We've got a toy importer who sells through the big discount chains and wants a palm-size caged quadcopter with a camera in the nose that sends its picture to a phone. Plan on 200,000 a year. It's for children flying indoors for the first time, so it has to hold its height by itself and show in the air which end is the front. It will hit walls, and a wall or a flat palm pushed against it must not reach the blades. What sours this buyer at the yearly talks is returns, so a broken propeller has to be replaceable with a small screwdriver.

It has to fit a 125 x 125 x 40 mm tray in the gift box and weigh under 60 g ready to fly. We promise 0.09 hours of hovering on a charge, so a bit over five minutes. The buyer already packs a USB charging lead for a single 3.7 V cell, with a two-pole socket at 2 mm pitch. The battery must therefore come out by hand, without tools, and plug into that lead. Children press hard: a 20 N finger on the power control, with the craft standing on a table, must do no damage. If it's left switched on and forgotten, nothing inside should pass 80 °C.

We're a moulding shop with hand assembly. The benches have screwdrivers, glue, soldering gear and small arbor presses, and no welding. Moulded bores wander by up to 0.03 mm either way at 1 mm across and 0.05 mm at 10 mm, so don't count on anything finer. Electronics modules, motors and cells we buy in.

# The design

**What the brief turns into**

- Lift: I estimate 48 g, but size the drive for about 53 g, in case the pieces come out heavy.
- Supply: one 3.7 V cell. With about 0.07 ohm in cell, leads and plug, it gives some 3.2 V at the board at full throttle.
- Worst push: 20 N down on the power button, carried to the table by the feet.
- Knocks: the wall and its fixings take them; the propellers must not.

I put the origin in the middle, with z = 0 under the feet and the nose toward -y.

**Choosing the rotor, the drive and the way in for the battery**

| Choice | Option | What the numbers say |
|---|---|---|
| Rotor, direct drive | 30 mm | The same lift needs 49,200 rpm, so 2.9 V + 0.6 V = 3.5 V just to hover; about 3.4 V is there. Fails |
| | 46.5 mm, the most a 125 mm square holds beside the same spine | Torque at equal lift grows with diameter: 0.69 x 46.5/39 = 0.82 mN m, against 0.7 rated. Fails |
| | **39 mm** | 0.69 mN m at 29,100 rpm. Chosen |
| Motor | brushless | Six switches for each motor, 24 in all |
| | **brushed, 7 x 16 mm** | One switch each. Chosen |
| Battery | hatch in the tail | The rear screw seats leave 11 mm between them; the cell is 20 mm wide |
| | **door in the belly** | Opens the full width of the body. Chosen |
| Structure | grille and arms in one moulding | The grille lies over the arms, so the core between them can't get out |
| | **cage over frame** | Both open up and down. Chosen |

The craft comes out at 110 x 110 x 35 mm. The rotors stand at x and y = ±32.5, on either side of a 24 mm spine that holds cell, boards and camera.

**Does each rotor have enough motor?**

All four drives are alike but for their hand. Diagonal rotors turn the same way and neighbours turn opposite ways, so speed alone steers.

- Hover: 0.69 mN m each, at about 1.3 A and 75 % duty. This sits right at the motor's 0.7 rating.
- Full throttle at 3.7 V: 34,500 rpm. Lift grows with speed squared, from 53 g to about 74 g.
- Fresh cell: the controller holds each motor to 2 A, so 2 x 0.55 = 1.1 mN m and 36,000 rpm.
- Cell: 4 x 2 + 0.4 = 8.4 A at most. The 400 mAh pack gives 25 x 0.4 = 10 A.

There is no gearing, and the motor's own bearings carry the propeller.

**Holding a motor and a propeller when bores wander**

The 7 mm can sits between three undrafted ribs at 6.9 mm in an otherwise drafted cup. A plain bore would grip only at its lower end. With ±0.045 mm at this size, the squeeze runs from 0.055 to 0.145 mm. Each rib presses with an estimated 60 N, so friction holds about 3 x 60 x 0.3 = 54 N, and perhaps 20 N in the widest cup. One rotor lifts 0.2 N.

The propeller bore is 0.95 mm on a 1.0 mm shaft. A bore this small wanders by ±0.03, which leaves 0.02 to 0.08 mm of press. That fit alone carries lift and torque.

**Keeping things off the blades**

The blade tips clear the inside of the wall by 1.7 mm and the corner bosses by 1.4 mm. The grille lies about 4 mm above the blades. Each guard is a ring 42 mm across inside, with nine spokes 1 mm wide.

Four corner screws and four in the spine hold the cage. Pegs at the side posts locate it, with 0.1 mm of play a side. The wall stands 0.1 mm off the flank of the frame's seat, so peg and seat share a sideways knock; the pegs are to be tested for it.

**A power button for a 20 N push**

The button is a tongue cut out of the spine, on a neck 3 mm wide. Its pin stands over a tactile switch, almost under the finger, so a hard push goes into switch, board and a rest on the deck. Two posts stand on the board beside the switch and keep the pin's 0.1 mm of play. I estimate 22 MPa in the neck at 20 N, still to be tested.

**The cell and its door**

The cell lies behind the middle, against the weight of camera, video module and plug ahead. Foam stops it at both ends, and a pad squeezed by 30 % presses it onto the door. Two hooks and a U-shaped latch hold the door. The latch needs about 4 N with the bay empty and an estimated 8 N with the cell in.

**Pieces and how we make them**

| Piece | Material | Process | What that asks of the shape |
|---|---|---|---|
| Frame | ABS | injection moulding | Parted at the arm tops; windows in the channel floors form the undersides of the lead clips |
| Cage | ABS | injection moulding | Drafted bosses; four slides form the wall windows |
| Battery door | ABS | injection moulding | Latch loop open below for a blade of the tool |
| Camera bezel | ABS | injection moulding | Parted behind the face, gated on the hidden box |
| Propellers, two hands | PP | injection moulding | Blade 0.9 mm thick, so that it fills |
| Flight board | FR4 | etched, four layers | 20 x 54 x 0.8 mm, inside a 21.6 mm tub |
| Cell pad, cell buffers, barometer foam | foam | die cutting | Flat outlines |

At 200,000 a year every plastic piece earns its own mould.

**Bought parts and leads**

We buy motors, cell, camera head, Wi-Fi video module, lights, plugs, eight 1.4 x 5 screws and four 1.4 x 4. A blue light in front and a red one behind show the heading. A barometer under foam senses height.

The motor leads run in channels in the inner arms, under three lips each, so they can't rise into the propeller. The battery socket hangs on its own leads. Socket and plug lift out of the bay and are parted between the fingers, so that force stays off the board.

**Building and mending it**

1. Press the motors into the frame, lay their leads and glue in the lights.
2. Join camera, bezel and video module on the bench, set them in the nose and screw down the module.
3. Solder up the flight board, screw it down and plug in.
4. Press on the propellers. A pip on the anticlockwise ones matches a pip on their arms.
5. Lower the cage and drive eight screws from below.
6. Stick in the foam, plug in the cell, lay it in and shut the door.

A new propeller means taking out those eight screws.

**Check against the brief**

| Target | Verdict |
|---|---|
| 125 x 125 x 40 mm | Met: 110 x 110 x 35 |
| Under 60 g | Met: 48 g estimated, 53 g if heavy |
| 0.09 h hovering | To be tested: 0.4 Ah / 4.3 A = 0.093 h with the cage still open, and no reserve |
| 200,000 a year | Not shown yet: every piece is moulded, die-cut, etched or bought, and goes together without welding, but mould cycles and bench hours for that number are still to be worked out |
| Wall or flat palm kept off the blades | Flat wall: met at rest, with 2.8 mm from the cage's outside to the blade tips. Pushed palm and hard knock: to be tested, since cage and flesh both give |
| Propeller changed with a screwdriver | Missed: eight screws open the cage, but pulling the old propeller off may draw the motor out of its cup: it takes an estimated 50 N, as does putting the new one on, and the widest cup holds only 20 N. Before release the hub needs a softer grip that still carries the torque and stands a knock |
| Battery out by hand, fits the lead | Met by layout: two poles at 2 mm; fit in the buyer's own lead and latch force to be tested |
| 20 N on the button | To be tested, down to the feet |
| Under 80 °C when forgotten | To be tested: six vents under the 0.9 W video module, and switch-off after two minutes with the rotors still, for about 70 °C |
| Holds height, shows its front, sends pictures | Fitted; flight behaviour to be tested |

One weak spot I can't accept:

- A child's fingertip passes between the spokes, which stand about 13 mm apart at the rim, and through the wall's windows, which are 11 mm high and up to 34.5 mm wide. More ribs would add mass and block air. Even so, before release the grille, the windows and the open underside between the arms must be closed up until a child's finger can't touch a blade, and motors and cell, which have nothing to spare, sized anew to carry that for 0.09 h within 60 g. The model has neither these changes nor the softer hub grip yet: it still shows the open cage and underside, the present motors and cell, and the tight propeller hub.

Two more points stay open:
- The motors hover at their full rating, and their plugs reach their 2 A limit on a fresh cell. The motors sized anew need a higher rating, and plugs that suit their current.
- Nothing is sealed against hair and dust. A child's long hair can wind round a shaft. The controller cuts all four motors once one has stood still for 0.1 s, but hair is caught by then, so the closed-up guards must be worked out for hair as well as fingers.

design.py (build123d, millimetres) builds the pieces and their assembly, and ends with product, the parts list, where each made piece names the folder of its shop programs. Its other words: bodies: what moves as one, the first standing still; joins: how the copies of a body hold; joints: a tree, each at 0 in the pose drawn; flexible: thin and springy; followers: pushed along until they touch; cables: drawn only; order: each copy with the way it comes from, and how far; show: about six seconds of the product at work; limbs: a latch, tab or flap that bends as part of its piece; yearly: how many are made in a year; spec: the ratings, loads, sizes and flows of such a product; turn: leaves its place by turning; drives: what moves each axis; balances: it walks, flies, swims or balances; tolerances: datums, sizes and fits that matter, by piece. Part 1 of 2:

FILE: design.py
"""Caged mini quadcopter. z is up, the feet stand on z = 0 and the camera looks toward -y.
Left and right are -x and +x, as seen from in front."""

import functools
import math

from build123d import *


# Envelope. The cage is arched across x; a "drop" is measured down from that arch.
SIDE = 110
HEIGHT = 35
CORNER_R = 16
ARCH_R = 950
DRAFT = 1
FINE_DRAFT = 0.6
GAP = 0.15  # between moulded pieces

# Cage
WALL = 1.1
WALL_H = 14
PLATE = 1.1
RAIL_W = 1.5
RAIL_EDGE_R = 0.5
TOP_RAIL_H = 1.8
LOW_RAIL_H = 1.2
WINDOW_R = 1.2
WINDOW_END = 46.5
SIDE_POST_Y = 13.5
SIDE_POST_W = 7
ROTOR = 32.5  # each rotor axis from the middle, in x and in y
GUARD_R = 21
GUARD_W = 1.3
EYE_R = 4
EYE_W = 1
SPOKES = 9
SPOKE_W = 1
SPOKE_DROP = 0.06
DIAMOND_Y = 10.5
SPINE_W = 24
SEAM_Z = 29
TAB_Y = 43
TAB_H = 1.5
RIB = 1.2

# Power button
BUTTON_R = 4.1
BUTTON_SLOT = 0.6
BUTTON_NECK = 3
BUTTON_ROOT_Y = -5.2
SIGN_R = 2.3
SIGN_W = 0.5
SIGN_DEPTH = 0.15
PUSHER_D = 1.6
SWITCH_Y = 0.5  # under the finger, so that a firm push passes the neck by
GAUGE_POST = (2.4, 5.6)

# Bosses and screws
BOSS_D = 3
BOSS_Z = 25.5
CORNER_BOSS = 48.4
SIDE_BOSS = (52.9, 13)
SIDE_BOSS_D = 3.3
SPINE_BOSS = (8.1, 49.5)
SEAT_D = 5.2
SEAT_T = 1.2
SOCKET_D = 3.8
SOCKET_Z = 19.6
PEG_D = 1.2
PEG_H = 1.5
PEG_PLAY = 0.2
SCREW_D = 1.4
SCREW_HEAD_D = 2.7
SCREW_HEAD_H = 1.15
SHELL_SCREW_L = 5
BOARD_SCREW_L = 4
PILOT_D = 1.1
CLEAR_D = 1.6
COUNTERBORE_D = 3.1

# Frame
ARM_Z = 22
ARM_T = 1.2
ARM_LINE = [(4, 13.5), (7, 16.6), (12, 18.6), (20, 19.7), (30, 20)]  # underside: from the rotor axis, height
ARM_BLEND = 1.5  # into the tub, and into the seats at the wall
BRACE_Z = 21.4
BRACE_Y = 11
CHANNEL_W = 1.7
CHANNEL_WALL = 1
CHANNEL_LINE = [(7, 16.4), (12, 19), (20, 19.7), (25, 19.8)]  # floor of the lead channel
CHANNEL_TURN = (2, 6.6, 2.6)  # bend under the motor: from the axis, height, radius
CHANNEL_RAMP = 3
CLIPS = [(10, 1), (15, -1), (20, 1)]  # lips over the leads, under the propeller: from the rotor axis, side
CLIP_L = 1.5
CLIP_T = 0.9
CLIP_GAP = 0.6  # the leads are pressed through it one by one
KEEL_LINE = [(21.5, 18.9), (26, 18.2), (30, 16.6)]  # the inner arm arches down into the tub
KEEL_T = 1.4
LEAD_SLOT_W = 3.4
CUP_D = 9.4  # a wall that fills
CUP_Z = 5.6
CUP_SLOTS = 3
CUP_SLOT_W = 1.8
CUP_SLOT_Z = 10.5
CUP_PRESS = 0.1  # each rib presses on the can with about 60 N, and friction holds it with 50 N (20 N in the widest cup)
CUP_TOLERANCE = 0.045  # of the bore and its ribs, which one core pin forms, each way
CUP_RIBS = 3
CUP_RIB_ANGLE = 90  # from the lead channel
CUP_RIB_W = 0.6
CUP_LEAD_IN = 1.5
PIP_D = 0.9  # a pip marks the anticlockwise propellers and their arms
PIP_H = 0.3
PIP_ON_ARM = 8
PIP_ON_BLADE = 4
WELL_R = 2.6
WELL_Z = 4.3
FOOT_D = 2.8
FOOT_H = 3
TUB_WALL = 1.2
TUB_END = 53.6
FLOOR = 1.2
BELLY_Z = 13.3
BELLY_R = 2.7
BELLY_Y = 36
NOSE_Z = 20.4
NOSE_Y = 46
OUTLET_W = 3
OUTLET_Z = 27

# Battery bay and door
BAY_FRONT = -30
BAY_REAR = 34
DECK_Z = 23.9
DECK_OPENINGS = [(-15.7, 7, 5), (25, 15, 7)]  # middle y, width, length
DOOR_Z = 16.4
DOOR_PLAY = 0.2  # at the seam; the pad holds hooks and barb down on the floor
HOOK_X = 5
HOOK_W = 4
HOOK_T = 1.3
HOOK_REACH = 1.5
LATCH_T = 1  # it lets go at about 4 N with the bay empty, and 8 N with the cell on the door
LATCH_W = 10
LATCH_Z = 22.4
LATCH_GAP = 1.2  # its travel, to a stop
LATCH_ROOM = 0.9  # before it, for the door's swing
LATCH_BARB = 0.7
LATCH_RAMP = 3.5
LATCH_LIP = 0.5  # for the nail
NAIL_NOTCH = (6, 2)  # the latch lies flush with the belly: width, length

# Motor: coreless 7 x 16
MOTOR_D = 7
MOTOR_L = 16
MOTOR_Z = 22.2
MOTOR_NOSE_D = 2.5
SHAFT_D = 1
SHAFT_OUT = 5

# Propeller
PROP_D = 39
PROP_Z = 23.1
HUB_D = 3.8
HUB_TIP_D = 2.4
HUB_H = 6.6
HUB_PRESS = 0.05  # this fit alone carries torque and lift
HUB_TOLERANCE = 0.03  # of the bore, each way
BLADE_Z = 4.5
BLADE_CAMBER = 0.6
BLADE_SPAN = 10
BLADE_PITCH = (27, 14)  # angles at the axis and at the tip
BLADE_T = 0.9  # thick enough to fill
BLADE_EDGE_T = 0.3  # the trailing edge
BLADE_FOIL = [(-0.65, 0.8), (-0.2, 0.98), (0.3, 1), (0.7, 0.88), (0.93, 0.52)]  # toward the round nose: shares of the half width and of the thickness
BLADE_PLAN = [(0.7, 1.5), (2, 1.85), (5, 2.6), (8, 3.2), (11, 3.6), (14, 3.7), (16.5, 3.4), (18, 2.85), (19, 2), (PROP_D / 2, 1.2)]  # radius, half width

# Camera
LENS_Z = 27
LENS_D = 7
LENS_T = 0.9
BEZEL_TOP_W = 8.6
BEZEL_LOW_W = 9.2
BEZEL_TOP_Z = 31.6
BEZEL_BOX = 10.6
BEZEL_DEPTH = 6
CAMERA_W = 8
CAMERA_L = 5
CAMERA_PLAY = 0.1  # on each side of camera and bezel
BEZEL_STOP = (4.5, 2.5)  # x, length
FLEX_W = 6  # the camera's flat cable
FLEX_T = 0.2
FLEX_R = 1.5  # the loop that gives it slack
FLEX_TURN = 160
FLEX_SOCKET = (9, 2.5, 1)
FLEX_SOCKET_Y = -40.5
FLEX_IN = 1.5

# Lights: round 3 mm diodes that look out under nose and tail
LIGHT_Y = 41
LIGHT_Z = 19.9
LIGHT_D = 3
LIGHT_L = 4.3
LIGHT_FLANGE = (3.8, 1)
LIGHT_LEG = (0.5, 1.2)  # side, length as cropped
LIGHT_PITCH = 2.54
LIGHT_BOSS_D = 5.2
LIGHT_LEAD_X = 3  # the front light's leads on the deck

# Boards, plugs and cell
BOARD_W = 20
BOARD_L = 54
BOARD_Y = 8
BOARD_T = 0.8
BOARD_Z = 27.2
BOARD_R = 1
BOARD_SCREWS = [(8, 19), (-8, -4)]
BOARD_RESTS = [(-8.9, -17), (8.9, -17), (-3, -10), (8, -4), (0, SWITCH_Y), (0, GAUGE_POST[1]), (-8, 19), (0, 33)]
POST_D = 3
REST_D = 1.6
VIDEO_W = 19
VIDEO_L = 23
VIDEO_Y = -35.5
VIDEO_Z = 26
VIDEO_SCREWS = [(7.5, -27.5), (-7.5, -27.5)]
VIDEO_SOCKET_Y = -32
VENTS = 3  # on each side of the front light
VENT = (1.2, 9)  # width, length
VENT_PITCH = 2.5
VENT_AT = (6, -39.5)
PITCH = 1.25  # PicoBlade plugs
SOCKET_L = 5.5
SOCKET_H = 3.5
PLUG_IN = 3
PLUG_OUT = 1.2
PLUG_PRESS = 0.03  # the housings hold by friction
MOTOR_SOCKET_X = 6.8
POWER_Y = -11.4  # where the battery socket's leads leave the board
POWER_HOLES = 2.5  # apart
POWER_PITCH = 2  # BT2.0 plug
POWER_SOCKET = (6, 4, 6)
POWER_PLUG_IN = 4
POWER_PLUG_OUT = 5
POWER_AT = (-6, -22)  # the socket's back, as it lies in the bay
SWITCH_BODY = (4.2, 3.2, 1.8)  # PTS810 tactile switch
SWITCH_H = 2.5
SWITCH_TRAVEL = 0.15
SWITCH_PLAY = 0.1
BAROMETER_AT = (-7.3, 16.8)
BAROMETER = (2.5, 2, 1)  # BMP280
BAROMETER_FOAM = (4, 4, 2)
AERIAL_AT = (0, 27.6)
CELL = (20, 33, 7.5)  # 752035 pouch, less its sealed end
CELL_HEAD = (19, 4, 6.5)  # the sealed end, folded over the protection board and taped
CELL_PAD = (14, 8, 1.5)  # soft foam, which the cell squeezes by 30 %
PAD_RECESS = 0.35
CELL_BUFFER = (15, 6, 3)  # firm foam at both ends of the pack, and over its plug
BUFFER_FITTED = 2.2
BUFFER_WALL = 1.4
GUSSET = (5, 5)  # behind the front buffer's wall: x, length
PAD_R = 0.5
LEAD_D = 0.7  # AWG 28
POWER_LEAD_D = 1.2  # AWG 24
LEAD_BEND = 3.1  # radius, in diameters
LINK_HUMP = 1.2  # the link leads' slack
LINK_APART = 0.85  # one over the other, where they cross
AERIAL_Z = 32.5

# Sizes that follow from those above
HALF = SIDE / 2
SPINE = SPINE_W / 2
TUB_IN = SPINE - TUB_WALL
FLOOR_Z = BELLY_Z + FLOOR
DECK_LOW = DECK_Z - FLOOR
NOSE_TOP = NOSE_Z + FLOOR
LEDGE_Z = MOTOR_Z - MOTOR_L
BOARD_TOP = BOARD_Z + BOARD_T
SEAT_Z = BOSS_Z - SEAT_T
CAMERA_Y = -TUB_END + 1
CELL_REAR = BAY_REAR - TUB_WALL - BUFFER_FITTED
CELL_Y = CELL_REAR - CELL[1] / 2
CELL_FRONT = CELL_REAR - CELL[1] - CELL_HEAD[1]
POWER_Z = FLOOR_Z + POWER_SOCKET[0] / 2
PLUG_Z = SOCKET_H / 2 - 0.15
LEAD_Z = DECK_Z + LEAD_D
BUTTON_SWING = round(math.degrees((SWITCH_PLAY + SWITCH_TRAVEL) / (SWITCH_Y + PUSHER_D / 2 - BUTTON_ROOT_Y)), 1)
QUARTERS = [(1, -1), (1, 1), (-1, 1), (-1, -1)]
ROTORS = {"front right": (1, -1, 38), "rear right": (1, 1, 123), "rear left": (-1, 1, 45), "front left": (-1, -1, 127)}  # side, end, blade angle
ON_FLOOR = (Align.CENTER, Align.CENTER, Align.MIN)
HANGING = (Align.CENTER, Align.CENTER, Align.MAX)


def lean(height, angle=DRAFT):
    return height * math.tan(math.radians(angle))


def arch_z(x, drop=0):
    return HEIGHT - ARCH_R + math.sqrt((ARCH_R - drop) ** 2 - x * x)


def four(x, y):
    return [(sx * x, sy * y) for sx, sy in QUARTERS]


def level(z):
    return Plane.XY.offset(z)


# Bodies from which cage and frame are cut


@functools.cache
def under_arch(drop):
    """All that lies lower than the arch by this drop."""
    with BuildPart() as body:
        with BuildSketch(Plane.XZ):
            with BuildLine():
                top = ThreePointArc(*[(x, arch_z(x, drop)) for x in (-SIDE, 0, SIDE)])
                Polyline(top @ 1, (SIDE, -HEIGHT), (-SIDE, -HEIGHT), top @ 0)
            make_face()
        extrude(amount=SIDE, both=True)
    return body.part


@functools.cache
def skin(inset):
    """The rounded square of the wall, with its draft."""
    low = arch_z(HALF, WALL_H) - 1
    with BuildPart() as body:
        with BuildSketch(level(low)):
            RectangleRounded(SIDE - 2 * inset, SIDE - 2 * inset, CORNER_R - inset)
        extrude(amount=HEIGHT + 1 - low, taper=DRAFT)
    return body.part


@functools.cache
def wall_windows():
    """What the slides form: the front's two windows, and the right side's three."""
    with BuildPart() as front:
        with BuildSketch(Plane.XZ.offset(WINDOW_END + 3)) as pane:
            with BuildLine():
                places = (SPINE, ROTOR, WINDOW_END)
                top = ThreePointArc(*[(x, arch_z(x, TOP_RAIL_H)) for x in places])
                low = ThreePointArc(*[(x, arch_z(x, WALL_H - LOW_RAIL_H)) for x in places])
                Line(top @ 0, low @ 0)
                Line(top @ 1, low @ 1)
            make_face()
            fillet(pane.vertices(), WINDOW_R)
            mirror(about=Plane.YZ)
        extrude(amount=HALF / 2)
    top, low = arch_z(HALF, TOP_RAIL_H), arch_z(HALF, WALL_H - LOW_RAIL_H)
    start = SIDE_POST_Y + SIDE_POST_W / 2
    with BuildPart() as side:
        with BuildSketch(Plane.YZ.offset(WINDOW_END + 3)):
            with Locations((0, (top + low) / 2)):
                RectangleRounded(2 * SIDE_POST_Y - SIDE_POST_W, top - low, WINDOW_R)
                with GridLocations(start + WINDOW_END, 0, 2, 1):
                    RectangleRounded(WINDOW_END - start, top - low, WINDOW_R)
        extrude(amount=HALF / 2)
    return front.part, side.part


def bezel_outline(more):
    low = arch_z(0, WALL_H) - 10 * more
    with BuildSketch() as outline:
        Polygon((-BEZEL_LOW_W / 2 - more, low), (BEZEL_LOW_W / 2 + more, low), (BEZEL_TOP_W / 2 + more, BEZEL_TOP_Z + more), (-BEZEL_TOP_W / 2 - more, BEZEL_TOP_Z + more), align=None)
    return outline.sketch


def rib_section(width):
    """Round on top, with the middle of the round at the origin and drafted flanks below."""
    with BuildSketch() as section:
        with BuildLine():
            top = ThreePointArc((-width / 2, 0), (0, width / 2), (width / 2, 0))
            Polyline(top @ 1, (width / 2 + lean(PLATE, 4), -PLATE), (-width / 2 - lean(PLATE, 4), -PLATE), top @ 0)
        make_face()
    return section.sketch


def grille_rib(a, b, drop=SPOKE_DROP):
    """A rib from a to b, with its ends so far under the arch."""
    start, end = (Vector(x, y, arch_z(x, drop + SPOKE_W / 2)) for x, y in (a, b))
    way = (end - start).normalized()
    with BuildPart() as rib:
        with BuildSketch(Plane(start, x_dir=Vector(0, 0, 1).cross(way), z_dir=way)):
            add(rib_section(SPOKE_W))
        extrude(amount=(end - start).length)
    return rib.part


def lattice():
    """Eyes and spokes of the two guards on the right, and the diamond between them."""
    with BuildPart() as eye:
        with BuildSketch(Plane.XZ):
            with Locations((EYE_R + EYE_W / 2, -EYE_W / 2)):
                add(rib_section(EYE_W))
        revolve(axis=Axis.Z)
    slope = math.degrees(math.asin(ROTOR / ARCH_R))
    ribs = [Location((ROTOR, end * ROTOR, arch_z(ROTOR)), (0, slope, 0)) * eye.part for end in (-1, 1)]
    inner, outer = EYE_R + EYE_W / 2, GUARD_R + GUARD_W / 3
    ribs.append(grille_rib((ROTOR, inner - ROTOR), (ROTOR, ROTOR - inner), SPOKE_DROP / 2))
    for end in (-1, 1):
        for k in range(1, SPOKES):
            angle = math.radians(90 + k * 360 / SPOKES)
            ribs.append(grille_rib(*[(ROTOR + r * math.cos(angle), end * (ROTOR - r * math.sin(angle))) for r in (inner, outer)]))
    tips = (SPINE - SPOKE_W / 2, HALF - RAIL_W + SPOKE_W / 2)
    ribs += [grille_rib((x, 0), (ROTOR + math.copysign(0.1, x - ROTOR), 0), 0.75 * SPOKE_DROP) for x in tips]
    ribs += [grille_rib((x, end * SPOKE_W / 3), (ROTOR + math.copysign(0.2, x - ROTOR), end * DIAMOND_Y), 1.25 * SPOKE_DROP) for x in tips for end in (-1, 1)]
    return ribs


def boss_outline(at, d, heading, reach):
    """A round boss that is run out flat-sided toward the wall that it joins."""
    with BuildSketch() as outline:
        with Locations(Location(at, heading)):
            Circle(d / 2)
            Rectangle(reach, d, align=(Align.MIN, Align.CENTER))
    return outline.sketch


def scallops(z, height, more):
    """Room for the four propellers in the sides of the spine; it widens away from z."""
    with BuildPart() as room:
        with BuildSketch(level(z)):
            with Locations(*four(ROTOR, ROTOR)):
                Circle(GUARD_R + more)
        extrude(amount=height, taper=-FINE_DRAFT)
    return room.part


@functools.cache
def make_cage():
    with BuildPart() as blank:
        add(skin(0))
        add(under_arch(0), mode=Mode.INTERSECT)
        fillet(blank.faces().sort_by(Axis.Z)[-1].edges(), RAIL_EDGE_R)
        # Openings of the grille
        with BuildSketch(level(SEAM_Z)) as openings:
            Rectangle(SIDE - 2 * RAIL_W, SIDE - 2 * RAIL_W)
            Rectangle(SPINE_W, SIDE, mode=Mode.SUBTRACT)
            with Locations(*four(ROTOR, ROTOR)):
                Circle(GUARD_R + GUARD_W, mode=Mode.SUBTRACT)
            with Locations(*four(HALF, HALF)):
                Rectangle(2 * (HALF - ROTOR), 2 * (HALF - ROTOR), mode=Mode.SUBTRACT)
            with Locations(*four(*SIDE_BOSS)):
                Circle(SIDE_BOSS_D / 2 + 0.1, mode=Mode.SUBTRACT)
            fillet(openings.vertices(), 0.3)
            with Locations(*four(ROTOR, ROTOR)):
                Circle(GUARD_R)
            with Locations(*four(CORNER_BOSS, CORNER_BOSS)):
                Circle(BOSS_D / 2 + 0.1, mode=Mode.SUBTRACT)
        extrude(amount=HEIGHT, mode=Mode.SUBTRACT)

    with BuildPart() as skirt:
        with BuildSketch(level(HEIGHT - PLATE / 2)):
            Rectangle(SPINE_W - 0.1, SIDE - WALL - 0.4)
        extrude(amount=SEAM_Z + PLATE / 2 - HEIGHT, taper=FINE_DRAFT)
        add(scallops(HEIGHT, SEAM_Z - HEIGHT, 0.05), mode=Mode.SUBTRACT)
        with BuildSketch(level(SEAM_Z)):
            Rectangle(2 * TUB_IN + 0.1, SIDE)
            with Locations(*four(ROTOR, ROTOR)):
                Circle(GUARD_R + WALL, mode=Mode.SUBTRACT)
        extrude(amount=HEIGHT - SEAM_Z, taper=FINE_DRAFT, mode=Mode.SUBTRACT)

    with BuildPart() as cage:
        add(blank.part)
        add([copy for rib in lattice() for copy in (rib, rib.mirror(Plane.YZ))])
        add(skin(WALL) & under_arch(PLATE), mode=Mode.SUBTRACT)
        add(under_arch(WALL_H), mode=Mode.SUBTRACT)
        front, side = wall_windows()
        add([front, side, front.rotate(Axis.Z, 180), side.rotate(Axis.Z, 180)], mode=Mode.SUBTRACT)
        with BuildSketch(Plane.XZ.offset(HALF - 2 * WALL)):
            add(bezel_outline(GAP))
        extrude(amount=3 * WALL, mode=Mode.SUBTRACT)
        add(skirt.part)

        # Bosses behind the posts and under the spine
        for sx, sy in QUARTERS:
            for (x, y), d, heading, reach in (((CORNER_BOSS, CORNER_BOSS), BOSS_D, math.degrees(math.atan2(sy, sx)), 2), (SIDE_BOSS, SIDE_BOSS_D, 90 - 90 * sx, 1.75)):
                top = arch_z(x, PLATE / 2)
                with BuildSketch(level(top)):
                    add(boss_outline((sx * x, sy * y), d + 0.1, heading, reach))
                extrude(amount=BOSS_Z - top, taper=FINE_DRAFT)
        with BuildSketch(level(HEIGHT - PLATE / 2)):
            with Locations(*four(*SPINE_BOSS)):
                Circle(BOSS_D / 2 + 0.1)
        extrude(amount=BOSS_Z + PLATE / 2 - HEIGHT, taper=FINE_DRAFT)
        with BuildSketch(level(BOSS_Z)):
            with Locations(*four(CORNER_BOSS, CORNER_BOSS), *four(*SPINE_BOSS)):
                Circle(PILOT_D / 2 + 0.02)
        extrude(amount=SHELL_SCREW_L, taper=FINE_DRAFT, mode=Mode.SUBTRACT)
        with BuildSketch(level(BOSS_Z)):
            with Locations(*four(*SIDE_BOSS)):
                Circle((PEG_D + PEG_PLAY) / 2)
        extrude(amount=arch_z(SIDE_BOSS[0], 1.5 * PLATE) - BOSS_Z, taper=FINE_DRAFT, mode=Mode.SUBTRACT)

        # Tabs that locate the spine in the tub, and the rib over the bezel
        with BuildSketch(level(HEIGHT - PLATE / 2)):
            with Locations(*four(TUB_IN - 0.6, TAB_Y)):
                Rectangle(1.2, 3)
        extrude(amount=SEAM_Z - TAB_H + PLATE / 2 - HEIGHT, taper=FINE_DRAFT)
        with BuildSketch(level(SEAM_Z)):
            with Locations(*four(TUB_IN, TAB_Y)):
                Rectangle(0.8, 2.8)
        extrude(amount=HEIGHT - PLATE / 2 - SEAM_Z, taper=-FINE_DRAFT)
        with Locations((0, BEZEL_DEPTH / 2 - TUB_END, LENS_Z + BEZEL_BOX / 2 + CAMERA_PLAY)):
            Box(BEZEL_TOP_W, RIB, HEIGHT - PLATE / 2 - LENS_Z - BEZEL_BOX / 2, align=ON_FLOOR)

        # Power button: a tongue of the spine, with its pusher and its sunk sign
        with BuildSketch(level(HEIGHT - 2 * PLATE)):
            Circle(BUTTON_R + BUTTON_SLOT)
            with Locations(*[(s * (BUTTON_NECK + BUTTON_SLOT) / 2, BUTTON_ROOT_Y + 1) for s in (-1, 1)]):
                SlotOverall(2, BUTTON_SLOT, rotation=90)
            Circle(BUTTON_R, mode=Mode.SUBTRACT)
            Rectangle(BUTTON_NECK, 2 * BUTTON_R, align=(Align.CENTER, Align.MAX), mode=Mode.SUBTRACT)
        extrude(amount=3 * PLATE, mode=Mode.SUBTRACT)
        with BuildSketch(level(HEIGHT - SIGN_DEPTH)):
            SlotArc(Edge.make_circle(SIGN_R, start_angle=-50, end_angle=230), SIGN_W)
            with Locations((0, -SIGN_R / 2)):
                SlotOverall(1.5 * SIGN_R, SIGN_W, rotation=90)
        extrude(amount=PLATE, mode=Mode.SUBTRACT)
        with BuildSketch(level(HEIGHT - PLATE / 2)):
            with Locations((0, SWITCH_Y)):
                Circle(PUSHER_D / 2)
        extrude(amount=BOARD_TOP + SWITCH_H + SWITCH_PLAY + PLATE / 2 - HEIGHT, taper=DRAFT)
        # Two posts stand on the board beside the switch: they keep the pusher's play
        with BuildSketch(level(HEIGHT - PLATE / 2)):
            with Locations(*[(s * GAUGE_POST[0], GAUGE_POST[1]) for s in (-1, 1)]):
                Circle(PUSHER_D / 2)
        extrude(amount=BOARD_TOP + PLATE / 2 - HEIGHT, taper=DRAFT)
    return cage.part


def tub_body(inset):
    """The tub's outside below the arms, or with an inset its inside."""
    half = SPINE - inset
    rise = min(inset, FLOOR)
    low = BELLY_Z + rise
    shift = rise * math.tan(math.atan2(NOSE_Z - BELLY_Z, NOSE_Y - BELLY_Y) / 2)
    end = TUB_END + 10 * inset
    with BuildPart() as body:
        with BuildSketch(Plane.XZ) as section:
            narrow = half - lean(ARM_Z - low, FINE_DRAFT)
            Polygon((-narrow, low), (narrow, low), (half, ARM_Z), (-half, ARM_Z), align=None)
            fillet(section.vertices().group_by(Axis.Y)[0], BELLY_R - rise)
        extrude(amount=end, both=True)
        with BuildSketch(Plane.YZ) as side:
            keel = [(BELLY_Y - shift, low - 1e-3), (NOSE_Y - shift, NOSE_Z + rise), (end, NOSE_Z + rise), (end, SEAM_Z)]
            Polygon(*keel, *[(-y, z) for y, z in reversed(keel)], align=None)
            fillet([v for v in side.vertices() if abs(v.X) < end - 1], 2)
        extrude(amount=SPINE_W, both=True, mode=Mode.INTERSECT)
    return body.part


def tub_rooms():
    """What the core forms inside the tub: the room above the deck, the rooms before and behind the bay, and the gap for the door's latch."""
    with BuildPart() as rooms:
        add(tub_body(TUB_WALL))
        with BuildSketch(level(ARM_Z)):
            Rectangle(2 * TUB_IN, SIDE + 10)
        extrude(amount=SEAM_Z + 1 - ARM_Z, taper=-FINE_DRAFT)
        with BuildSketch(level(BELLY_Z)):
            with Locations(*four(ROTOR, ROTOR)):
                Circle(GUARD_R + TUB_WALL + lean(ARM_Z - BELLY_Z, FINE_DRAFT))
        extrude(amount=HEIGHT - BELLY_Z, taper=FINE_DRAFT, mode=Mode.SUBTRACT)
        with BuildSketch(level(BELLY_Z)):
            with Locations((0, BAY_REAR)):
                Rectangle(2 * SPINE_W, BAY_REAR - BAY_FRONT + TUB_WALL, align=(Align.CENTER, Align.MAX))
            # Two ribs back the bay's rear wall, and guide the door's hooks
            with Locations((0, BAY_REAR)), GridLocations(2 * (HOOK_X - GAP) - HOOK_W - BUFFER_WALL, 0, 2, 1):
                Rectangle(BUFFER_WALL, 2 * HOOK_REACH + 1)
        extrude(amount=DECK_Z - BELLY_Z, taper=FINE_DRAFT, mode=Mode.SUBTRACT)
        with BuildSketch(level(FLOOR_Z)):
            with Locations((0, BAY_FRONT + GAP)):
                Rectangle(LATCH_W + 4 * GAP, 2 * TUB_WALL, align=(Align.CENTER, Align.MAX))
        extrude(amount=SEAM_Z - FLOOR_Z, taper=-FINE_DRAFT)
    return rooms.part


def bay_room():
    """The battery bay with the pad's recess, and the opening that the door fills."""
    with BuildPart() as room:
        with BuildSketch(level(DECK_LOW)):
            with Locations((0, (BAY_FRONT + BAY_REAR - TUB_WALL) / 2)):
                Rectangle(2 * (TUB_IN - 0.1), BAY_REAR - TUB_WALL - BAY_FRONT - 2 * lean(DECK_LOW - FLOOR_Z, FINE_DRAFT))
        extrude(amount=BELLY_Z - 1 - DECK_LOW, taper=-FINE_DRAFT)
        with Locations((0, CELL_Y, DECK_LOW)):
            Box(CELL_PAD[0] + 1, CELL_PAD[1] + 1, PAD_RECESS, align=ON_FLOOR)
        with Locations((0, (BAY_FRONT + BAY_REAR) / 2, DOOR_Z)):
            Box(SPINE_W + 2, BAY_REAR - BAY_FRONT + 0.1, DOOR_Z - BELLY_Z + 1, align=HANGING)
    return room.part


def fin(outline, width, taper):
    """An upright web along x with this side outline; it is so wide at the arms' top and narrows downward."""
    with BuildPart() as web:
        with BuildSketch(Plane.XZ):
            add(outline)
        extrude(amount=width, both=True)
        with BuildSketch(Plane.YZ):
            low, high = width / 2 - lean(ARM_Z, taper), width / 2 - lean(SEAM_Z - ARM_Z, taper)
            Polygon((low, 0), (width / 2, ARM_Z), (high, SEAM_Z), (-high, SEAM_Z), (-width / 2, ARM_Z), (-low, 0), align=None)
        extrude(amount=SIDE, both=True, mode=Mode.INTERSECT)
    return web.part


def arm(length, seat):
    """An arm of this length; its top sweeps up into the seat or wall that begins so far from the rotor axis."""
    with BuildSketch() as outline:
        with BuildLine():
            under = Spline(*ARM_LINE)
            Polyline(under @ 1, (ARM_LINE[-1][0], ARM_Z), (ARM_LINE[0][0], ARM_Z), under @ 0)
        make_face()
        with Locations((seat - ARM_BLEND, ARM_Z)):
            Rectangle(length, ARM_BLEND, align=Align.MIN)
            with Locations((0, ARM_BLEND + 0.1)):
                Circle(ARM_BLEND + 0.1, mode=Mode.SUBTRACT)
        Rectangle(2 * length, 2 * HEIGHT, mode=Mode.INTERSECT)
    return fin(outline.sketch, ARM_T, FINE_DRAFT)


def channel_outline(wall):
    """Side view of the lead channel from under the motor to the tub, or with a wall of the arm round it."""
    x, z, r = CHANNEL_TURN
    reach = math.sqrt(2) * (ROTOR - SPINE)
    with BuildSketch() as outline:
        with BuildLine():
            turn = ThreePointArc((x - r - wall, z), (x, z - r - wall), (x + r + wall, z))
            rise = Line(turn @ 1, (x + r + wall + lean(5), z + 5))
            line = [(u + wall * (k == 0) * 0.8, v - wall * (0.7 if k == 0 else 1)) for k, (u, v) in enumerate(CHANNEL_LINE)]
            floor = Spline(rise @ 1, *line, tangents=[rise % 1, (1, 0)])
            if wall:
                Polyline(floor @ 1, (reach + 2.5, line[-1][1]), (reach + 2.5, ARM_Z + CHANNEL_RAMP), (reach - 1, ARM_Z + CHANNEL_RAMP))
                ramp = RadiusArc((reach - 1, ARM_Z + CHANNEL_RAMP), (reach - 1 - CHANNEL_RAMP, ARM_Z), CHANNEL_RAMP)
                Polyline(ramp @ 1, (x - r - wall, ARM_Z), turn @ 0)
            else:
                Polyline(floor @ 1, (reach + 1.8, DECK_Z), (reach + 4, DECK_Z), (reach + 4, SEAM_Z + 1), (x - r, SEAM_Z + 1), turn @ 0)
        make_face()
    return outline.sketch


def rotor_place():
    """The rear right rotor's axis, with x toward the middle of the craft."""
    return Location((ROTOR, ROTOR, 0), 225)


def cup_ribs():
    """Ribs without draft grip the can in the drafted bore, with a lead-in at their top."""
    grip, back = (MOTOR_D - CUP_PRESS) / 2, MOTOR_D / 2 + 0.5
    with BuildPart() as ribs:
        for k in range(CUP_RIBS):
            with BuildSketch(Plane.XZ.rotated((0, 0, CUP_RIB_ANGLE + k * 360 / CUP_RIBS))):
                Polygon((grip, LEDGE_Z), (back, LEDGE_Z), (back, ARM_Z), (grip, ARM_Z - CUP_LEAD_IN), align=None)
            extrude(amount=CUP_RIB_W / 2, both=True)
    return ribs.part


def lead_clips():
    """Lips that reach over the channel from either side in turn, each with a ramp for the leads."""
    wall = CHANNEL_W / 2 + lean(ARM_Z / 2, FINE_DRAFT)
    with BuildPart() as clips:
        for x, side in CLIPS:
            with BuildSketch(Plane.YZ.offset(x)):
                lip = [(CLIP_GAP - wall, -CLIP_T), (CHANNEL_W, -CLIP_T), (CHANNEL_W, 0), (CLIP_GAP + 0.4 - wall, 0), (CLIP_GAP - wall, -0.4)]
                Polygon(*[(side * y, ARM_Z + z) for y, z in lip[::side]], align=None)
            extrude(amount=CLIP_L / 2, both=True)
    return clips.part


@functools.cache
def clip_windows():
    """Openings in the channel's floor, through which the mould forms the undersides of the clips."""
    with BuildPart() as windows:
        with BuildSketch(level(ARM_Z - CLIP_T)):
            with Locations(*[(x, side * CLIP_GAP / 2) for x, side in CLIPS]):
                Rectangle(CLIP_L + 0.2, CHANNEL_W + 0.4 - CLIP_GAP)
        extrude(amount=BELLY_Z - ARM_Z, taper=-FINE_DRAFT)
    return rotor_place() * windows.part


@functools.cache
def cup_room():
    """The motor's bore, the well under it and the lead channel."""
    bore = MOTOR_D / 2
    with BuildPart() as room:
        with BuildSketch(Plane.XZ):
            mouth = bore + lean(ARM_Z - LEDGE_Z, FINE_DRAFT)
            Polygon((0, WELL_Z), (WELL_R - 0.3, WELL_Z), (WELL_R, WELL_Z + 0.3), (WELL_R, LEDGE_Z), (bore, LEDGE_Z), (mouth, ARM_Z - 0.4), (mouth + 0.15, ARM_Z), (mouth + 0.15, ARM_Z + 2), (0, ARM_Z + 2), align=None)
        revolve(axis=Axis.Z)
        add(cup_ribs(), mode=Mode.SUBTRACT)
    with BuildPart() as channel:
        with BuildSketch(Plane.XZ):
            add(channel_outline(0))
        extrude(amount=CHANNEL_W, both=True)
        with BuildSketch(Plane.YZ):
            low, high = CHANNEL_W / 2 - lean(ARM_Z / 2, FINE_DRAFT), CHANNEL_W / 2 + lean(HEIGHT - ARM_Z / 2, FINE_DRAFT)
            Polygon((low, 0), (high, HEIGHT), (-high, HEIGHT), (-low, 0), align=None)
        extrude(amount=SIDE, both=True, mode=Mode.INTERSECT)
        add(lead_clips(), mode=Mode.SUBTRACT)
    with BuildPart() as way:
        add([rotor_place() * room.part, rotor_place() * channel.part])
        # The leads enter the tub by an upright slot
        with BuildSketch(level(ARM_Z + CHANNEL_RAMP)):
            with Locations((SPINE - TUB_WALL / 2, SPINE - TUB_WALL / 2)):
                Rectangle(2 * TUB_WALL, LEAD_SLOT_W)
        extrude(amount=SEAM_Z - ARM_Z, taper=-FINE_DRAFT)
    return way.part


@functools.cache
def cup_slots():
    with BuildPart() as slots:
        with BuildSketch(level(CUP_SLOT_Z)):
            with PolarLocations(WELL_R - 0.4, CUP_SLOTS, 180):
                Rectangle(CUP_D / 2, CUP_SLOT_W, align=(Align.MIN, Align.CENTER))
        extrude(amount=-CUP_SLOT_Z, taper=-DRAFT)
    return rotor_place() * slots.part


@functools.cache
def counterbores():
    """Room for the shell screws' heads, from below."""
    with BuildPart() as room:
        with BuildSketch(level(SEAT_Z)):
            add(boss_outline((CORNER_BOSS, CORNER_BOSS), COUNTERBORE_D, 45, SEAT_D))
            with Locations(SPINE_BOSS):
                Circle(COUNTERBORE_D / 2)
        extrude(amount=SOCKET_Z - 1 - SEAT_Z, taper=-FINE_DRAFT)
    return room.part


def all_four(shape):
    """A feature of the rear right quarter, and its three mirror images."""
    other = shape.mirror(Plane.XZ)
    return [shape, other, shape.mirror(Plane.YZ), other.mirror(Plane.YZ)]


def brace_outline():
    """The rear half of the cross under the right diamond."""
    with BuildSketch() as outline:
        for x in (SPINE - 0.3, SIDE_BOSS[0] - 0.5):
            SlotCenterPoint(((ROTOR + x) / 2, BRACE_Y / 2), (x, BRACE_Y), ARM_T)
    return outline.sketch


def frame_quarter():
    """One motor cup with its foot, its four arms, half a brace and the seats at the wall."""
    with BuildPart() as cup:
        with BuildSketch(Plane.XZ) as profile:
            low = CUP_D / 2 - lean(ARM_Z - CUP_Z)
            Polygon((0, 0), (FOOT_D / 2 - lean(FOOT_H, 5), 0), (FOOT_D / 2, FOOT_H), (WELL_R, FOOT_H), (low, CUP_Z), (CUP_D / 2, ARM_Z), (0, ARM_Z), align=None)
            fillet([v for v in profile.vertices() if v.X > 0.1 and v.Y < CUP_Z + 0.1], 0.7)
        revolve(axis=Axis.Z)
        add(fin(channel_outline(CHANNEL_WALL), CHANNEL_W + 2 * CHANNEL_WALL + 0.15, FINE_DRAFT))
        with BuildSketch() as keel:
            with BuildLine():
                under = ThreePointArc(*KEEL_LINE)
                Polyline(under @ 1, (KEEL_LINE[-1][0], ARM_Z - 1), (KEEL_LINE[0][0], ARM_Z - 1), under @ 0)
            make_face()
        add(fin(keel.sketch, KEEL_T, FINE_DRAFT))
        corner, tub, post = (math.sqrt(2) * side for side in (CORNER_BOSS - ROTOR, ROTOR - SPINE, ROTOR - SIDE_BOSS[1]))
        add(arm(corner - 1, corner - SEAT_D / 2).rotate(Axis.Z, 180))
        add(arm(tub + 0.8, tub - ARM_T / 2).rotate(Axis.Z, -90))
        add(arm(post + 0.5, post - 1).rotate(Axis.Z, 90))

    with BuildPart() as seats:
        for z in (BOSS_Z, SOCKET_Z):
            with BuildSketch(level(ARM_Z)):
                add(boss_outline((CORNER_BOSS, CORNER_BOSS), SEAT_D, 45, SEAT_D / 2))
                add(boss_outline(SIDE_BOSS, SOCKET_D, 0, SOCKET_D / 2))
            extrude(amount=z - ARM_Z, taper=FINE_DRAFT)
        with BuildSketch(level(ARM_Z)):
            with Locations(SIDE_BOSS):
                Rectangle(2 * ARM_T + 0.4, SIDE_BOSS[1] - BRACE_Y + 1, align=(Align.CENTER, Align.MAX))
        extrude(amount=SOCKET_Z - ARM_Z, taper=FINE_DRAFT)

    with BuildPart() as quarter:
        add([rotor_place() * cup.part, seats.part])
        with BuildSketch(level(BRACE_Z)):
            add(brace_outline())
        extrude(amount=SOCKET_Z - BRACE_Z)
        # The seats nest in the cage's wall, and have their own draft there
        add(wall_clearance(), mode=Mode.INTERSECT)
        with Locations((*SIDE_BOSS, BOSS_Z)):
            Cylinder(PEG_D / 2, PEG_H, align=ON_FLOOR)
        chamfer(quarter.edges().group_by(Axis.Z)[-1], 0.25)
    return quarter.part


def wall_clearance():
    inset = WALL + 0.1 + lean(ARM_Z + 1 - arch_z(HALF, WALL_H))
    with BuildPart() as room:
        for z in (SEAM_Z, -1):
            with BuildSketch(level(ARM_Z)):
                RectangleRounded(SIDE - 2 * inset, SIDE - 2 * inset, CORNER_R - inset)
            extrude(amount=z - ARM_Z, taper=DRAFT)
        Box(SIDE, 2 * TUB_END, SIDE, mode=Mode.INTERSECT)
    return room.part


def light_bosses():
    with BuildPart() as bosses:
        with BuildSketch(level(LIGHT_Z)):
            with Locations((0, -LIGHT_Y), (0, LIGHT_Y)):
                Circle(LIGHT_BOSS_D / 2)
        extrude(amount=BELLY_Z - LIGHT_Z, taper=-DRAFT)
        add(tub_body(FLOOR / 2), mode=Mode.INTERSECT)
    return bosses.part


@functools.cache
def make_frame():
    with BuildPart() as upper:
        with BuildSketch(level(ARM_Z)):
            Rectangle(SPINE_W, 2 * TUB_END)
        extrude(amount=SEAM_Z - ARM_Z, taper=FINE_DRAFT)
        add(scallops(DECK_Z, SEAM_Z - ARM_Z, 0), mode=Mode.SUBTRACT)

    with BuildPart() as vent:
        with BuildSketch(level(NOSE_TOP)):
            SlotOverall(VENT[1], VENT[0], rotation=90)
        extrude(amount=BELLY_Z - 1 - NOSE_TOP, taper=-FINE_DRAFT)

    with BuildPart() as frame:
        add([tub_body(0), upper.part])
        add(all_four(frame_quarter()))
        add([tub_rooms(), bay_room()], mode=Mode.SUBTRACT)
        add(all_four(cup_room()), mode=Mode.SUBTRACT)
        add(all_four(cup_slots()) + all_four(clip_windows()), mode=Mode.SUBTRACT)
        with Locations((0, 0, OUTLET_Z)):
            Box(2 * SPINE_W, OUTLET_W, SEAM_Z, align=ON_FLOOR, mode=Mode.SUBTRACT)
        pip = ROTOR + PIP_ON_ARM / math.sqrt(2)
        with Locations((pip, pip, ARM_Z), (-pip, -pip, ARM_Z)):
            Cone(PIP_D / 2, PIP_D / 3, PIP_H, align=ON_FLOOR)

        # Seats of the four screws in the spine
        with BuildSketch(level(NOSE_Z + FLOOR / 2)):
            for x, y in four(*SPINE_BOSS):
                add(boss_outline((x, y), SEAT_D + 0.1, 0 if x > 0 else 180, SPINE - TUB_WALL / 2 - SPINE_BOSS[0]))
        extrude(amount=BOSS_Z - NOSE_Z - FLOOR / 2, taper=FINE_DRAFT)
        add(all_four(counterbores()), mode=Mode.SUBTRACT)
        with BuildSketch(level(SEAT_Z)):
            with Locations(*four(CORNER_BOSS, CORNER_BOSS), *four(*SPINE_BOSS)):
                Circle(CLEAR_D / 2)
        extrude(amount=SEAT_T, mode=Mode.SUBTRACT)

        # Deck: openings, posts and rests for the flight board
        with BuildSketch(level(DECK_LOW)):
            for y, width, length in DECK_OPENINGS:
                with Locations((0, y)):
                    RectangleRounded(width, length, 1)
            # Two slits hold the battery socket's leads, so that they don't bend at their joints
            with Locations((0, POWER_Y - POWER_LEAD_D)), GridLocations(POWER_HOLES, 0, 2, 1):
                SlotCenterToCenter(2 * POWER_LEAD_D, POWER_LEAD_D, rotation=90)
        extrude(amount=FLOOR, mode=Mode.SUBTRACT)
        with Locations((0, CELL_Y, DECK_Z)):
            Box(CELL_PAD[0] + 3, CELL_PAD[1] + 2.5, PAD_RECESS - 0.1, align=ON_FLOOR)  # keeps the wall over the pad's recess
        with BuildSketch(level(BOARD_Z)):
            with Locations(*BOARD_SCREWS):
                Circle(POST_D / 2)
            with Locations(*BOARD_RESTS):
                Circle(REST_D / 2)
        extrude(amount=DECK_Z - BOARD_Z, taper=-DRAFT)

        # The wall before the cell leaves a gap for its leads
        face = CELL_FRONT - BUFFER_FITTED
        with BuildSketch(level(DECK_LOW)):
            with Locations((CELL_BUFFER[0] / 2, face + lean(CELL_BUFFER[1] / 2, FINE_DRAFT))):
                Rectangle(CELL_BUFFER[0] / 2 + SPINE - TUB_WALL / 2, BUFFER_WALL, align=Align.MAX)
            with Locations((GUSSET[0], face - BUFFER_WALL / 2)):
                Rectangle(BUFFER_WALL, GUSSET[1], align=(Align.CENTER, Align.MAX))
        extrude(amount=DOOR_Z - DECK_LOW, taper=FINE_DRAFT)
        with BuildSketch(level(FLOOR_Z)):
            with Locations((0, BAY_FRONT)):
                RectangleRounded(NAIL_NOTCH[0], 2 * NAIL_NOTCH[1], 1)
        extrude(amount=-FLOOR, mode=Mode.SUBTRACT)

        # Posts for the video module, and two ribs that carry its front edge and stop the bezel
        with BuildSketch(level(VIDEO_Z)):
            with Locations(*VIDEO_SCREWS):
                Circle(POST_D / 2)
        extrude(amount=DECK_Z - VIDEO_Z, taper=-DRAFT)
        with BuildSketch(level(VIDEO_Z)):
            with Locations((0, BEZEL_DEPTH - TUB_END + CAMERA_PLAY)), GridLocations(2 * BEZEL_STOP[0], 0, 2, 1):
                Rectangle(RIB, BEZEL_STOP[1], align=(Align.CENTER, Align.MIN))
        extrude(amount=NOSE_Z + 0.3 - VIDEO_Z, taper=-FINE_DRAFT)
        # Air comes in under the video module, and leaves by the slots for the leads and the outlets amidships
        with Locations(VENT_AT, (-VENT_AT[0], VENT_AT[1])), GridLocations(VENT_PITCH, 0, VENTS, 1):
            add(vent.part, mode=Mode.SUBTRACT)
        add(light_bosses())
        with Locations((0, -LIGHT_Y, LIGHT_Z), (0, LIGHT_Y, LIGHT_Z)):
            Cylinder(LIGHT_D / 2 + 0.05, LIGHT_Z - BELLY_Z, align=HANGING, mode=Mode.SUBTRACT)
        for places, z in ((BOARD_SCREWS, BOARD_Z), (VIDEO_SCREWS, VIDEO_Z)):
            with Locations(*[(x, y, z) for x, y in places]):
                Cone(PILOT_D / 2 - 0.02, PILOT_D / 2 + 0.02, BOARD_SCREW_L - BOARD_T + 0.55, align=HANGING, mode=Mode.SUBTRACT)
    return frame.part


def latch_lines():
    """y of the latch's outer face, of the gap's two sides and of its inner face, at the door's level."""
    front = BAY_FRONT + LATCH_ROOM
    return front, front + LATCH_T, front + LATCH_T + LATCH_GAP, front + 2 * LATCH_T + LATCH_GAP


def latch_gap():
    """Side view of the room between the latch's two legs."""
    _, front, rear, _ = latch_lines()
    middle, r = (front + rear) / 2, LATCH_GAP / 2 - lean(LATCH_Z - FLOOR_Z, FINE_DRAFT)
    spring = LATCH_Z - LATCH_T - r
    with BuildSketch() as gap:
        with BuildLine():
            top = ThreePointArc((middle - r, spring), (middle, spring + r), (middle + r, spring))
            Polyline(top @ 1, (rear, BELLY_Z), (rear, 0), (front, 0), (front, BELLY_Z), top @ 0)
        make_face()
    return gap.sketch


@functools.cache
def make_door():
    front, _, gap_rear, rear = latch_lines()
    edge, low = BAY_REAR - GAP, FLOOR_Z
    with BuildPart() as latch:
        with BuildSketch(Plane.YZ):
            middle, r = (front + rear) / 2, (rear - front) / 2 - lean(LATCH_Z - FLOOR_Z, FINE_DRAFT)
            with BuildLine():
                top = ThreePointArc((middle - r, LATCH_Z - r), (middle, LATCH_Z), (middle + r, LATCH_Z - r))
                Polyline(top @ 1, (rear, FLOOR_Z), (rear, BELLY_Z), (front, BELLY_Z), (front, low), top @ 0)
            make_face()
            add(latch_gap(), mode=Mode.SUBTRACT)
        extrude(amount=LATCH_W, both=True)
        # A barb on each side of the nail's notch, and the lip between them
        with BuildSketch(Plane.YZ.offset(NAIL_NOTCH[0] / 2)):
            Polygon((BAY_FRONT - LATCH_BARB, low), (front + LATCH_T / 2, low), (front + LATCH_T / 2, low + LATCH_RAMP), (front + GAP, low + LATCH_RAMP), (BAY_FRONT - LATCH_BARB + lean(0.5), low + 0.5), align=None)
        barb = extrude(amount=LATCH_W / 2)
        mirror(barb, Plane.YZ)
        with Locations((0, front, BELLY_Z)):
            Box(NAIL_NOTCH[0] - 1, 2 * LATCH_LIP, FLOOR, align=ON_FLOOR)
        with BuildSketch(Plane.XZ):
            top = LATCH_W / 2 - lean(HEIGHT - FLOOR_Z)
            Polygon((-LATCH_W / 2, 0), (LATCH_W / 2, 0), (LATCH_W / 2, FLOOR_Z), (top, HEIGHT), (-top, HEIGHT), (-LATCH_W / 2, FLOOR_Z), align=None)
        extrude(amount=SIDE, both=True, mode=Mode.INTERSECT)

    with BuildPart() as door:
        add(tub_body(0))
        add(tub_body(TUB_WALL), mode=Mode.SUBTRACT)
        with Locations((0, (BAY_FRONT + BAY_REAR) / 2, DOOR_Z - DOOR_PLAY)):
            Box(2 * SPINE_W, BAY_REAR - BAY_FRONT - 2 * GAP, DOOR_Z, align=HANGING, mode=Mode.INTERSECT)
        with Locations((0, BAY_FRONT, FLOOR_Z)):
            Box(LATCH_W + 2, 2 * (gap_rear - BAY_FRONT), 2 * FLOOR, align=HANGING, mode=Mode.SUBTRACT)
        add(latch.part)
        # Hooks that lie on the tub's floor
        with BuildSketch(Plane.YZ.offset(HOOK_X)):
            Polygon((edge - 1.5, FLOOR_Z - 0.1), (edge, FLOOR_Z - 0.1), (edge, low), (BAY_REAR + HOOK_REACH - 0.4, low), (BAY_REAR + HOOK_REACH, low + 0.4), (BAY_REAR + HOOK_REACH, low + HOOK_T), (edge - 0.3, low + HOOK_T), align=None)
        hook = extrude(amount=HOOK_W / 2, both=True)
        mirror(hook, Plane.YZ)
    return door.part


@functools.cache
def make_bezel():
    with BuildPart() as bezel:
        face = Plane.XZ.offset(TUB_END)
        with BuildSketch(face):
            add(bezel_outline(0))
        extrude(amount=HALF - TUB_END)
        fillet(bezel.faces().sort_by(Axis.Y)[0].edges(), 0.3)
        # The box that holds the camera, behind the wall
        with BuildSketch(face):
            with Locations((0, (NOSE_TOP + LENS_Z + BEZEL_BOX / 2) / 2)):
                RectangleRounded(BEZEL_BOX, LENS_Z + BEZEL_BOX / 2 - NOSE_TOP, 0.8)
        extrude(amount=-BEZEL_DEPTH, taper=FINE_DRAFT)
        with BuildSketch(Plane.XZ.offset(-CAMERA_Y)):
            with Locations((0, LENS_Z)):
                Rectangle(CAMERA_W + 2 * CAMERA_PLAY, CAMERA_W + 2 * CAMERA_PLAY)
        extrude(amount=-BEZEL_DEPTH, taper=-FINE_DRAFT, mode=Mode.SUBTRACT)
        with Locations(Plane.XZ.offset(HALF)), Locations((0, LENS_Z)):
            Hole(LENS_D / 2 + CAMERA_PLAY)
    return bezel.part


def mean_line(radius, y):
    """Height of a blade's twisted, cambered middle."""
    angle = BLADE_PITCH[0] + (BLADE_PITCH[1] - BLADE_PITCH[0]) * 2 * radius / PROP_D
    return BLADE_Z + y * math.tan(math.radians(angle)) - BLADE_CAMBER * (2 * y / BLADE_SPAN) ** 2


def blade():
    """An aerofoil along +x, with its leading edge toward +y."""
    with BuildPart() as foil:
        for radius, half in BLADE_PLAN:
            top = [(-half, BLADE_EDGE_T / 2), *[(u * half, t * BLADE_T / 2) for u, t in BLADE_FOIL]]
            points = [*top, (half, 0), *[(y, -z) for y, z in reversed(top)]]
            with BuildSketch(Plane.YZ.offset(radius)):
                with BuildLine():
                    outline = Edge.make_spline([(y, mean_line(radius, y) + z) for y, z in points], parameters=list(range(len(points))))
                    add(outline)
                    Line(outline @ 1, outline @ 0)
                make_face()
        loft()
    return foil.part

@functools.cache
def plain_propeller():
    """Lifts when it turns anticlockwise, seen from above."""
    with BuildPart() as propeller:
        with BuildSketch(Plane.XZ) as hub:
            Polygon((0, 0), (HUB_TIP_D / 2, 0), (HUB_D / 2, BLADE_Z - 1.4), (HUB_D / 2, HUB_H), (0, HUB_H), align=None)
            fillet(hub.vertices().group_by(Axis.Y)[-1].sort_by(Axis.X)[-1], 0.8)
        revolve(axis=Axis.Z)
        with PolarLocations(0, 2):
            add(blade())
        Cylinder((SHAFT_D - HUB_PRESS) / 2, MOTOR_Z + SHAFT_OUT - PROP_Z, align=ON_FLOOR, mode=Mode.SUBTRACT)
        Cone(SHAFT_D / 2 + 0.15, SHAFT_D / 2 - 0.15, 0.5, align=ON_FLOOR, mode=Mode.SUBTRACT)
    return propeller.part


@functools.cache
def make_propeller_ccw():
    with BuildPart() as propeller:
        add(plain_propeller())
        with Locations((PIP_ON_BLADE, 0, BLADE_Z), (-PIP_ON_BLADE, 0, BLADE_Z)):
            Cone(PIP_D / 2 + 0.1, PIP_D / 3, BLADE_T / 2 + PIP_H, align=ON_FLOOR)
    return propeller.part


@functools.cache
def make_propeller_cw():
    with BuildPart() as propeller:
        mirror(plain_propeller(), Plane.XZ)
    return propeller.part


def make_flight_board():
    with BuildPart() as board:
        with BuildSketch():
            with Locations((0, BOARD_Y)):
                RectangleRounded(BOARD_W, BOARD_L, BOARD_R)
            with Locations(*BOARD_SCREWS):
                Circle(CLEAR_D / 2, mode=Mode.SUBTRACT)
        extrude(amount=BOARD_T)
    return board.part


def foam_pad(size):
    with BuildPart() as pad:
        with BuildSketch():
            RectangleRounded(size[0], size[1], PAD_R)
        extrude(amount=size[2])
    return pad.part


def make_cell_pad():
    return foam_pad(CELL_PAD)


def make_cell_buffer():
    return foam_pad(CELL_BUFFER)


def make_barometer_foam():
    return foam_pad(BAROMETER_FOAM)


# Bought parts


def make_motor_can():
    with BuildPart() as can:
        Cylinder(MOTOR_D / 2, MOTOR_L, align=HANGING)
        fillet(can.edges().group_by(Axis.Z)[-1], 0.4)
        with PolarLocations(0.3 * MOTOR_D, 3, 30):
            Hole(0.4, 0.6)
        Cylinder(MOTOR_NOSE_D / 2, 0.5, align=ON_FLOOR)
        with Locations((0, 0, -MOTOR_L)):
            Cylinder(MOTOR_D / 2 - 0.5, 0.4, align=ON_FLOOR, mode=Mode.SUBTRACT)
        with Locations((0, 0, 0.5)):
            Hole(SHAFT_D / 2 + 0.03, MOTOR_L - 1.5)
    return can.part


def make_motor_shaft():
    with BuildPart() as shaft:
        with Locations((0, 0, SHAFT_OUT)):
            Cylinder(SHAFT_D / 2, SHAFT_OUT + MOTOR_L - 3, align=HANGING)
        chamfer(shaft.edges().group_by(Axis.Z)[-1], 0.1)
    return shaft.part


def tapping_screw(length):
    with BuildPart() as screw:
        with BuildSketch(Plane.XZ):
            Polygon((0, -length), (0.15, -length), (SCREW_D / 2, 1.1 - length), (SCREW_D / 2, 0), (SCREW_HEAD_D / 2, 0), (SCREW_HEAD_D / 2, 0.65), (0.95, SCREW_HEAD_H), (0, SCREW_HEAD_H), align=None)
        revolve(axis=Axis.Z)
        with BuildSketch(level(SCREW_HEAD_H)):
            Rectangle(1.5, 0.35)
            Rectangle(0.35, 1.5)
        extrude(amount=-0.7, mode=Mode.SUBTRACT)
    return screw.part


def make_shell_screw():
    return tapping_screw(SHELL_SCREW_L)


def make_board_screw():
    return tapping_screw(BOARD_SCREW_L)


def make_camera():
    """Along +z from the holder's front face."""
    with BuildPart() as camera:
        Box(CAMERA_W, CAMERA_W, CAMERA_L, align=HANGING)
        Cylinder(LENS_D / 2, HALF + CAMERA_Y - LENS_T, align=ON_FLOOR)
    return camera.part


def make_lens():
    with BuildPart() as lens:
        with BuildSketch(Plane.XZ):
            with BuildLine():
                rim = RadiusArc((LENS_D / 2, LENS_T / 2), (1.9, LENS_T), -6)
                eye = RadiusArc((1.2, LENS_T / 2), (0, LENS_T - 0.1), -2.3)
                Polyline(eye @ 1, (0, 0), (LENS_D / 2, 0), rim @ 0)
                Line(rim @ 1, eye @ 0)
            make_face()
        revolve(axis=Axis.Z)
    return lens.part


def make_camera_cable():
    """In its place: it carries the sensor on the camera's back, and runs over a hump into the video module's socket."""
    back, low = CAMERA_Y + CAMERA_L + FLEX_T / 2, VIDEO_Z + BOARD_T + FLEX_SOCKET[2] / 2
    with BuildPart() as cable:
        with BuildSketch(Plane.YZ):
            with BuildLine():
                rise = Line((back, LENS_Z - FLEX_W / 2), (back, LENS_Z + CAMERA_W / 2))
                bend = JernArc(rise @ 1, rise % 1, FLEX_R, -FLEX_TURN)
                fall = Spline(bend @ 1, (FLEX_SOCKET_Y, low), tangents=[bend % 1, (1, 0)])
                Line(fall @ 1, (FLEX_SOCKET_Y + FLEX_IN, low))
            trace(line_width=FLEX_T)
        extrude(amount=FLEX_W / 2, both=True)
    return cable.part


def make_light():
    """The flange lies on z = 0, and the dome looks down."""
    with BuildPart() as light:
        Cylinder(LIGHT_D / 2, LIGHT_L, align=HANGING)
        fillet(light.edges().group_by(Axis.Z)[0], LIGHT_D / 2 - 0.1)
        Cylinder(LIGHT_FLANGE[0] / 2, LIGHT_FLANGE[1], align=ON_FLOOR)
        with Locations((0, 0, LIGHT_FLANGE[1])), GridLocations(LIGHT_PITCH, 0, 2, 1):
            Box(LIGHT_LEG[0], LIGHT_LEG[0], LIGHT_LEG[1], align=ON_FLOOR)
    return light.part


def plug_section(poles, play):
    """PicoBlade housing across, with its polarising key."""
    with BuildSketch() as section:
        with Locations((0, PLUG_Z)):
            Rectangle(PITCH * poles + 0.7 + 2 * play, 2 + 2 * play)
            with Locations((0, 1)):
                Rectangle(1 + 2 * play, 0.9 + 2 * play)
    return section.sketch


def signal_socket(poles):
    """Right-angle PicoBlade header on z = 0, with its mouth at y = 0, toward -y."""
    with BuildPart() as socket:
        Box(PITCH * poles + 1.75, SOCKET_L, SOCKET_H, align=(Align.CENTER, Align.MIN, Align.MIN))
        with BuildSketch(Plane.XZ):
            add(plug_section(poles, -PLUG_PRESS / 2))
        extrude(amount=-PLUG_IN, mode=Mode.SUBTRACT)
    return socket.part


def signal_plug(poles):
    with BuildPart() as plug:
        with BuildSketch(Plane.XZ.offset(PLUG_OUT)):
            add(plug_section(poles, 0))
        extrude(amount=-PLUG_IN - PLUG_OUT)
        chamfer(plug.faces().sort_by(Axis.Y)[-1].edges(), 0.15)
    return plug.part


def make_motor_socket():
    return signal_socket(2)


def make_motor_plug():
    return signal_plug(2)


def make_link_socket():
    return signal_socket(3)


def make_link_plug():
    return signal_plug(3)


def make_light_socket():
    return signal_socket(4)


def make_light_plug():
    return signal_plug(4)


def make_video_module():
    with BuildPart() as module:
        with BuildSketch():
            RectangleRounded(VIDEO_W, VIDEO_L, BOARD_R)
            with Locations(*[(x, y - VIDEO_Y) for x, y in VIDEO_SCREWS]):
                Circle(CLEAR_D / 2, mode=Mode.SUBTRACT)
        extrude(amount=BOARD_T)
        with Locations((0, 0, BOARD_T)):
            with Locations((-6, 1), (6, 1)):
                Box(5, 5, 0.9, align=ON_FLOOR)  # video processor, Wi-Fi chip
            with Locations((0, FLEX_SOCKET_Y - VIDEO_Y)):
                Box(*FLEX_SOCKET, align=(Align.CENTER, Align.MIN, Align.MIN))  # socket of the camera's flat cable
                with Locations((0, 0, FLEX_SOCKET[2] / 2)):
                    Box(FLEX_W - PLUG_PRESS, 2 * FLEX_IN, FLEX_T - PLUG_PRESS, mode=Mode.SUBTRACT)
    return module.part


def power_section(play):
    """BT2.0 plug across: two cut corners polarise it."""
    with BuildSketch() as section:
        Rectangle(POWER_SOCKET[0] - 1.2 + 2 * play, POWER_SOCKET[1] - 1.2 + 2 * play)
        chamfer(section.vertices().group_by(Axis.Y)[0], 0.7)
    return section.sketch


def make_battery_socket():
    with BuildPart() as socket:
        Box(*POWER_SOCKET, align=HANGING)
        with BuildSketch(level(-POWER_SOCKET[2])):
            add(power_section(-PLUG_PRESS / 2))
        extrude(amount=POWER_PLUG_IN, mode=Mode.SUBTRACT)
    return socket.part


def make_battery_plug():
    width, depth, length = POWER_SOCKET
    with BuildPart() as plug:
        with BuildSketch(level(-length)):
            add(power_section(0))
        extrude(amount=POWER_PLUG_IN)
        chamfer(plug.faces().sort_by(Axis.Z)[-1].edges(), 0.3)
        # The ribbed grip
        with Locations((0, 0, -length)):
            Box(width - 0.6, depth - 0.6, POWER_PLUG_OUT, align=HANGING)
        with Locations(*[(0, 0, -length - POWER_PLUG_OUT * k / 3) for k in (1, 2, 3)]):
            Box(width, depth, 0.7, align=ON_FLOOR)
    return plug.part


def make_switch_body():
    with BuildPart() as body:
        Box(*SWITCH_BODY, align=ON_FLOOR)
        with Locations((0, 0, SWITCH_BODY[2])):
            Hole(1.13, 0.6 + SWITCH_TRAVEL)
    return body.part


def make_switch_plunger():
    with BuildPart() as plunger:
        with Locations((0, 0, SWITCH_H)):
            Cylinder(1.1, SWITCH_H - SWITCH_BODY[2] + 0.6, align=HANGING)
    return plunger.part


def make_barometer():
    with BuildPart() as sensor:
        Box(*BAROMETER, align=ON_FLOOR)
    return sensor.part


def make_cell():
    with BuildPart() as cell:
        Box(*CELL, align=ON_FLOOR)
        fillet(cell.edges().filter_by(Axis.Y), 2.2)
        chamfer(cell.faces().sort_by(Axis.Y)[-1].edges(), 1.2)
    return cell.part


def make_cell_board():
    with BuildPart() as board:
        with Locations((0, -(CELL[1] + CELL_HEAD[1]) / 2, CELL[2] / 2)):
            Box(*CELL_HEAD)
        fillet(board.edges().filter_by(Axis.Y), 1.5)
        chamfer(board.faces().sort_by(Axis.Y)[0].edges(), 0.5)
    return board.part


def at_rotor(name, z):
    sx, sy, angle = ROTORS[name]
    return Location((sx * ROTOR, sy * ROTOR, z), angle)


def at_socket(name):
    sx, sy, _ = ROTORS[name]
    return Location((sx * MOTOR_SOCKET_X, BOARD_Y + sy * BOARD_L / 2, BOARD_TOP), 90 + 90 * sy)


LINK_PLACES = [Location((0, BOARD_Y - BOARD_L / 2, BOARD_TOP)), Location((0, VIDEO_SOCKET_Y, VIDEO_Z + BOARD_T), 180)]
LIGHT_PLUG_PLACE = Location((0, BOARD_Y + BOARD_L / 2, BOARD_TOP), 180)
POWER_PLACE = Location((*POWER_AT, POWER_Z), (0, -90, 0))
BUFFER_Z = DOOR_Z + CELL_BUFFER[1] / 2
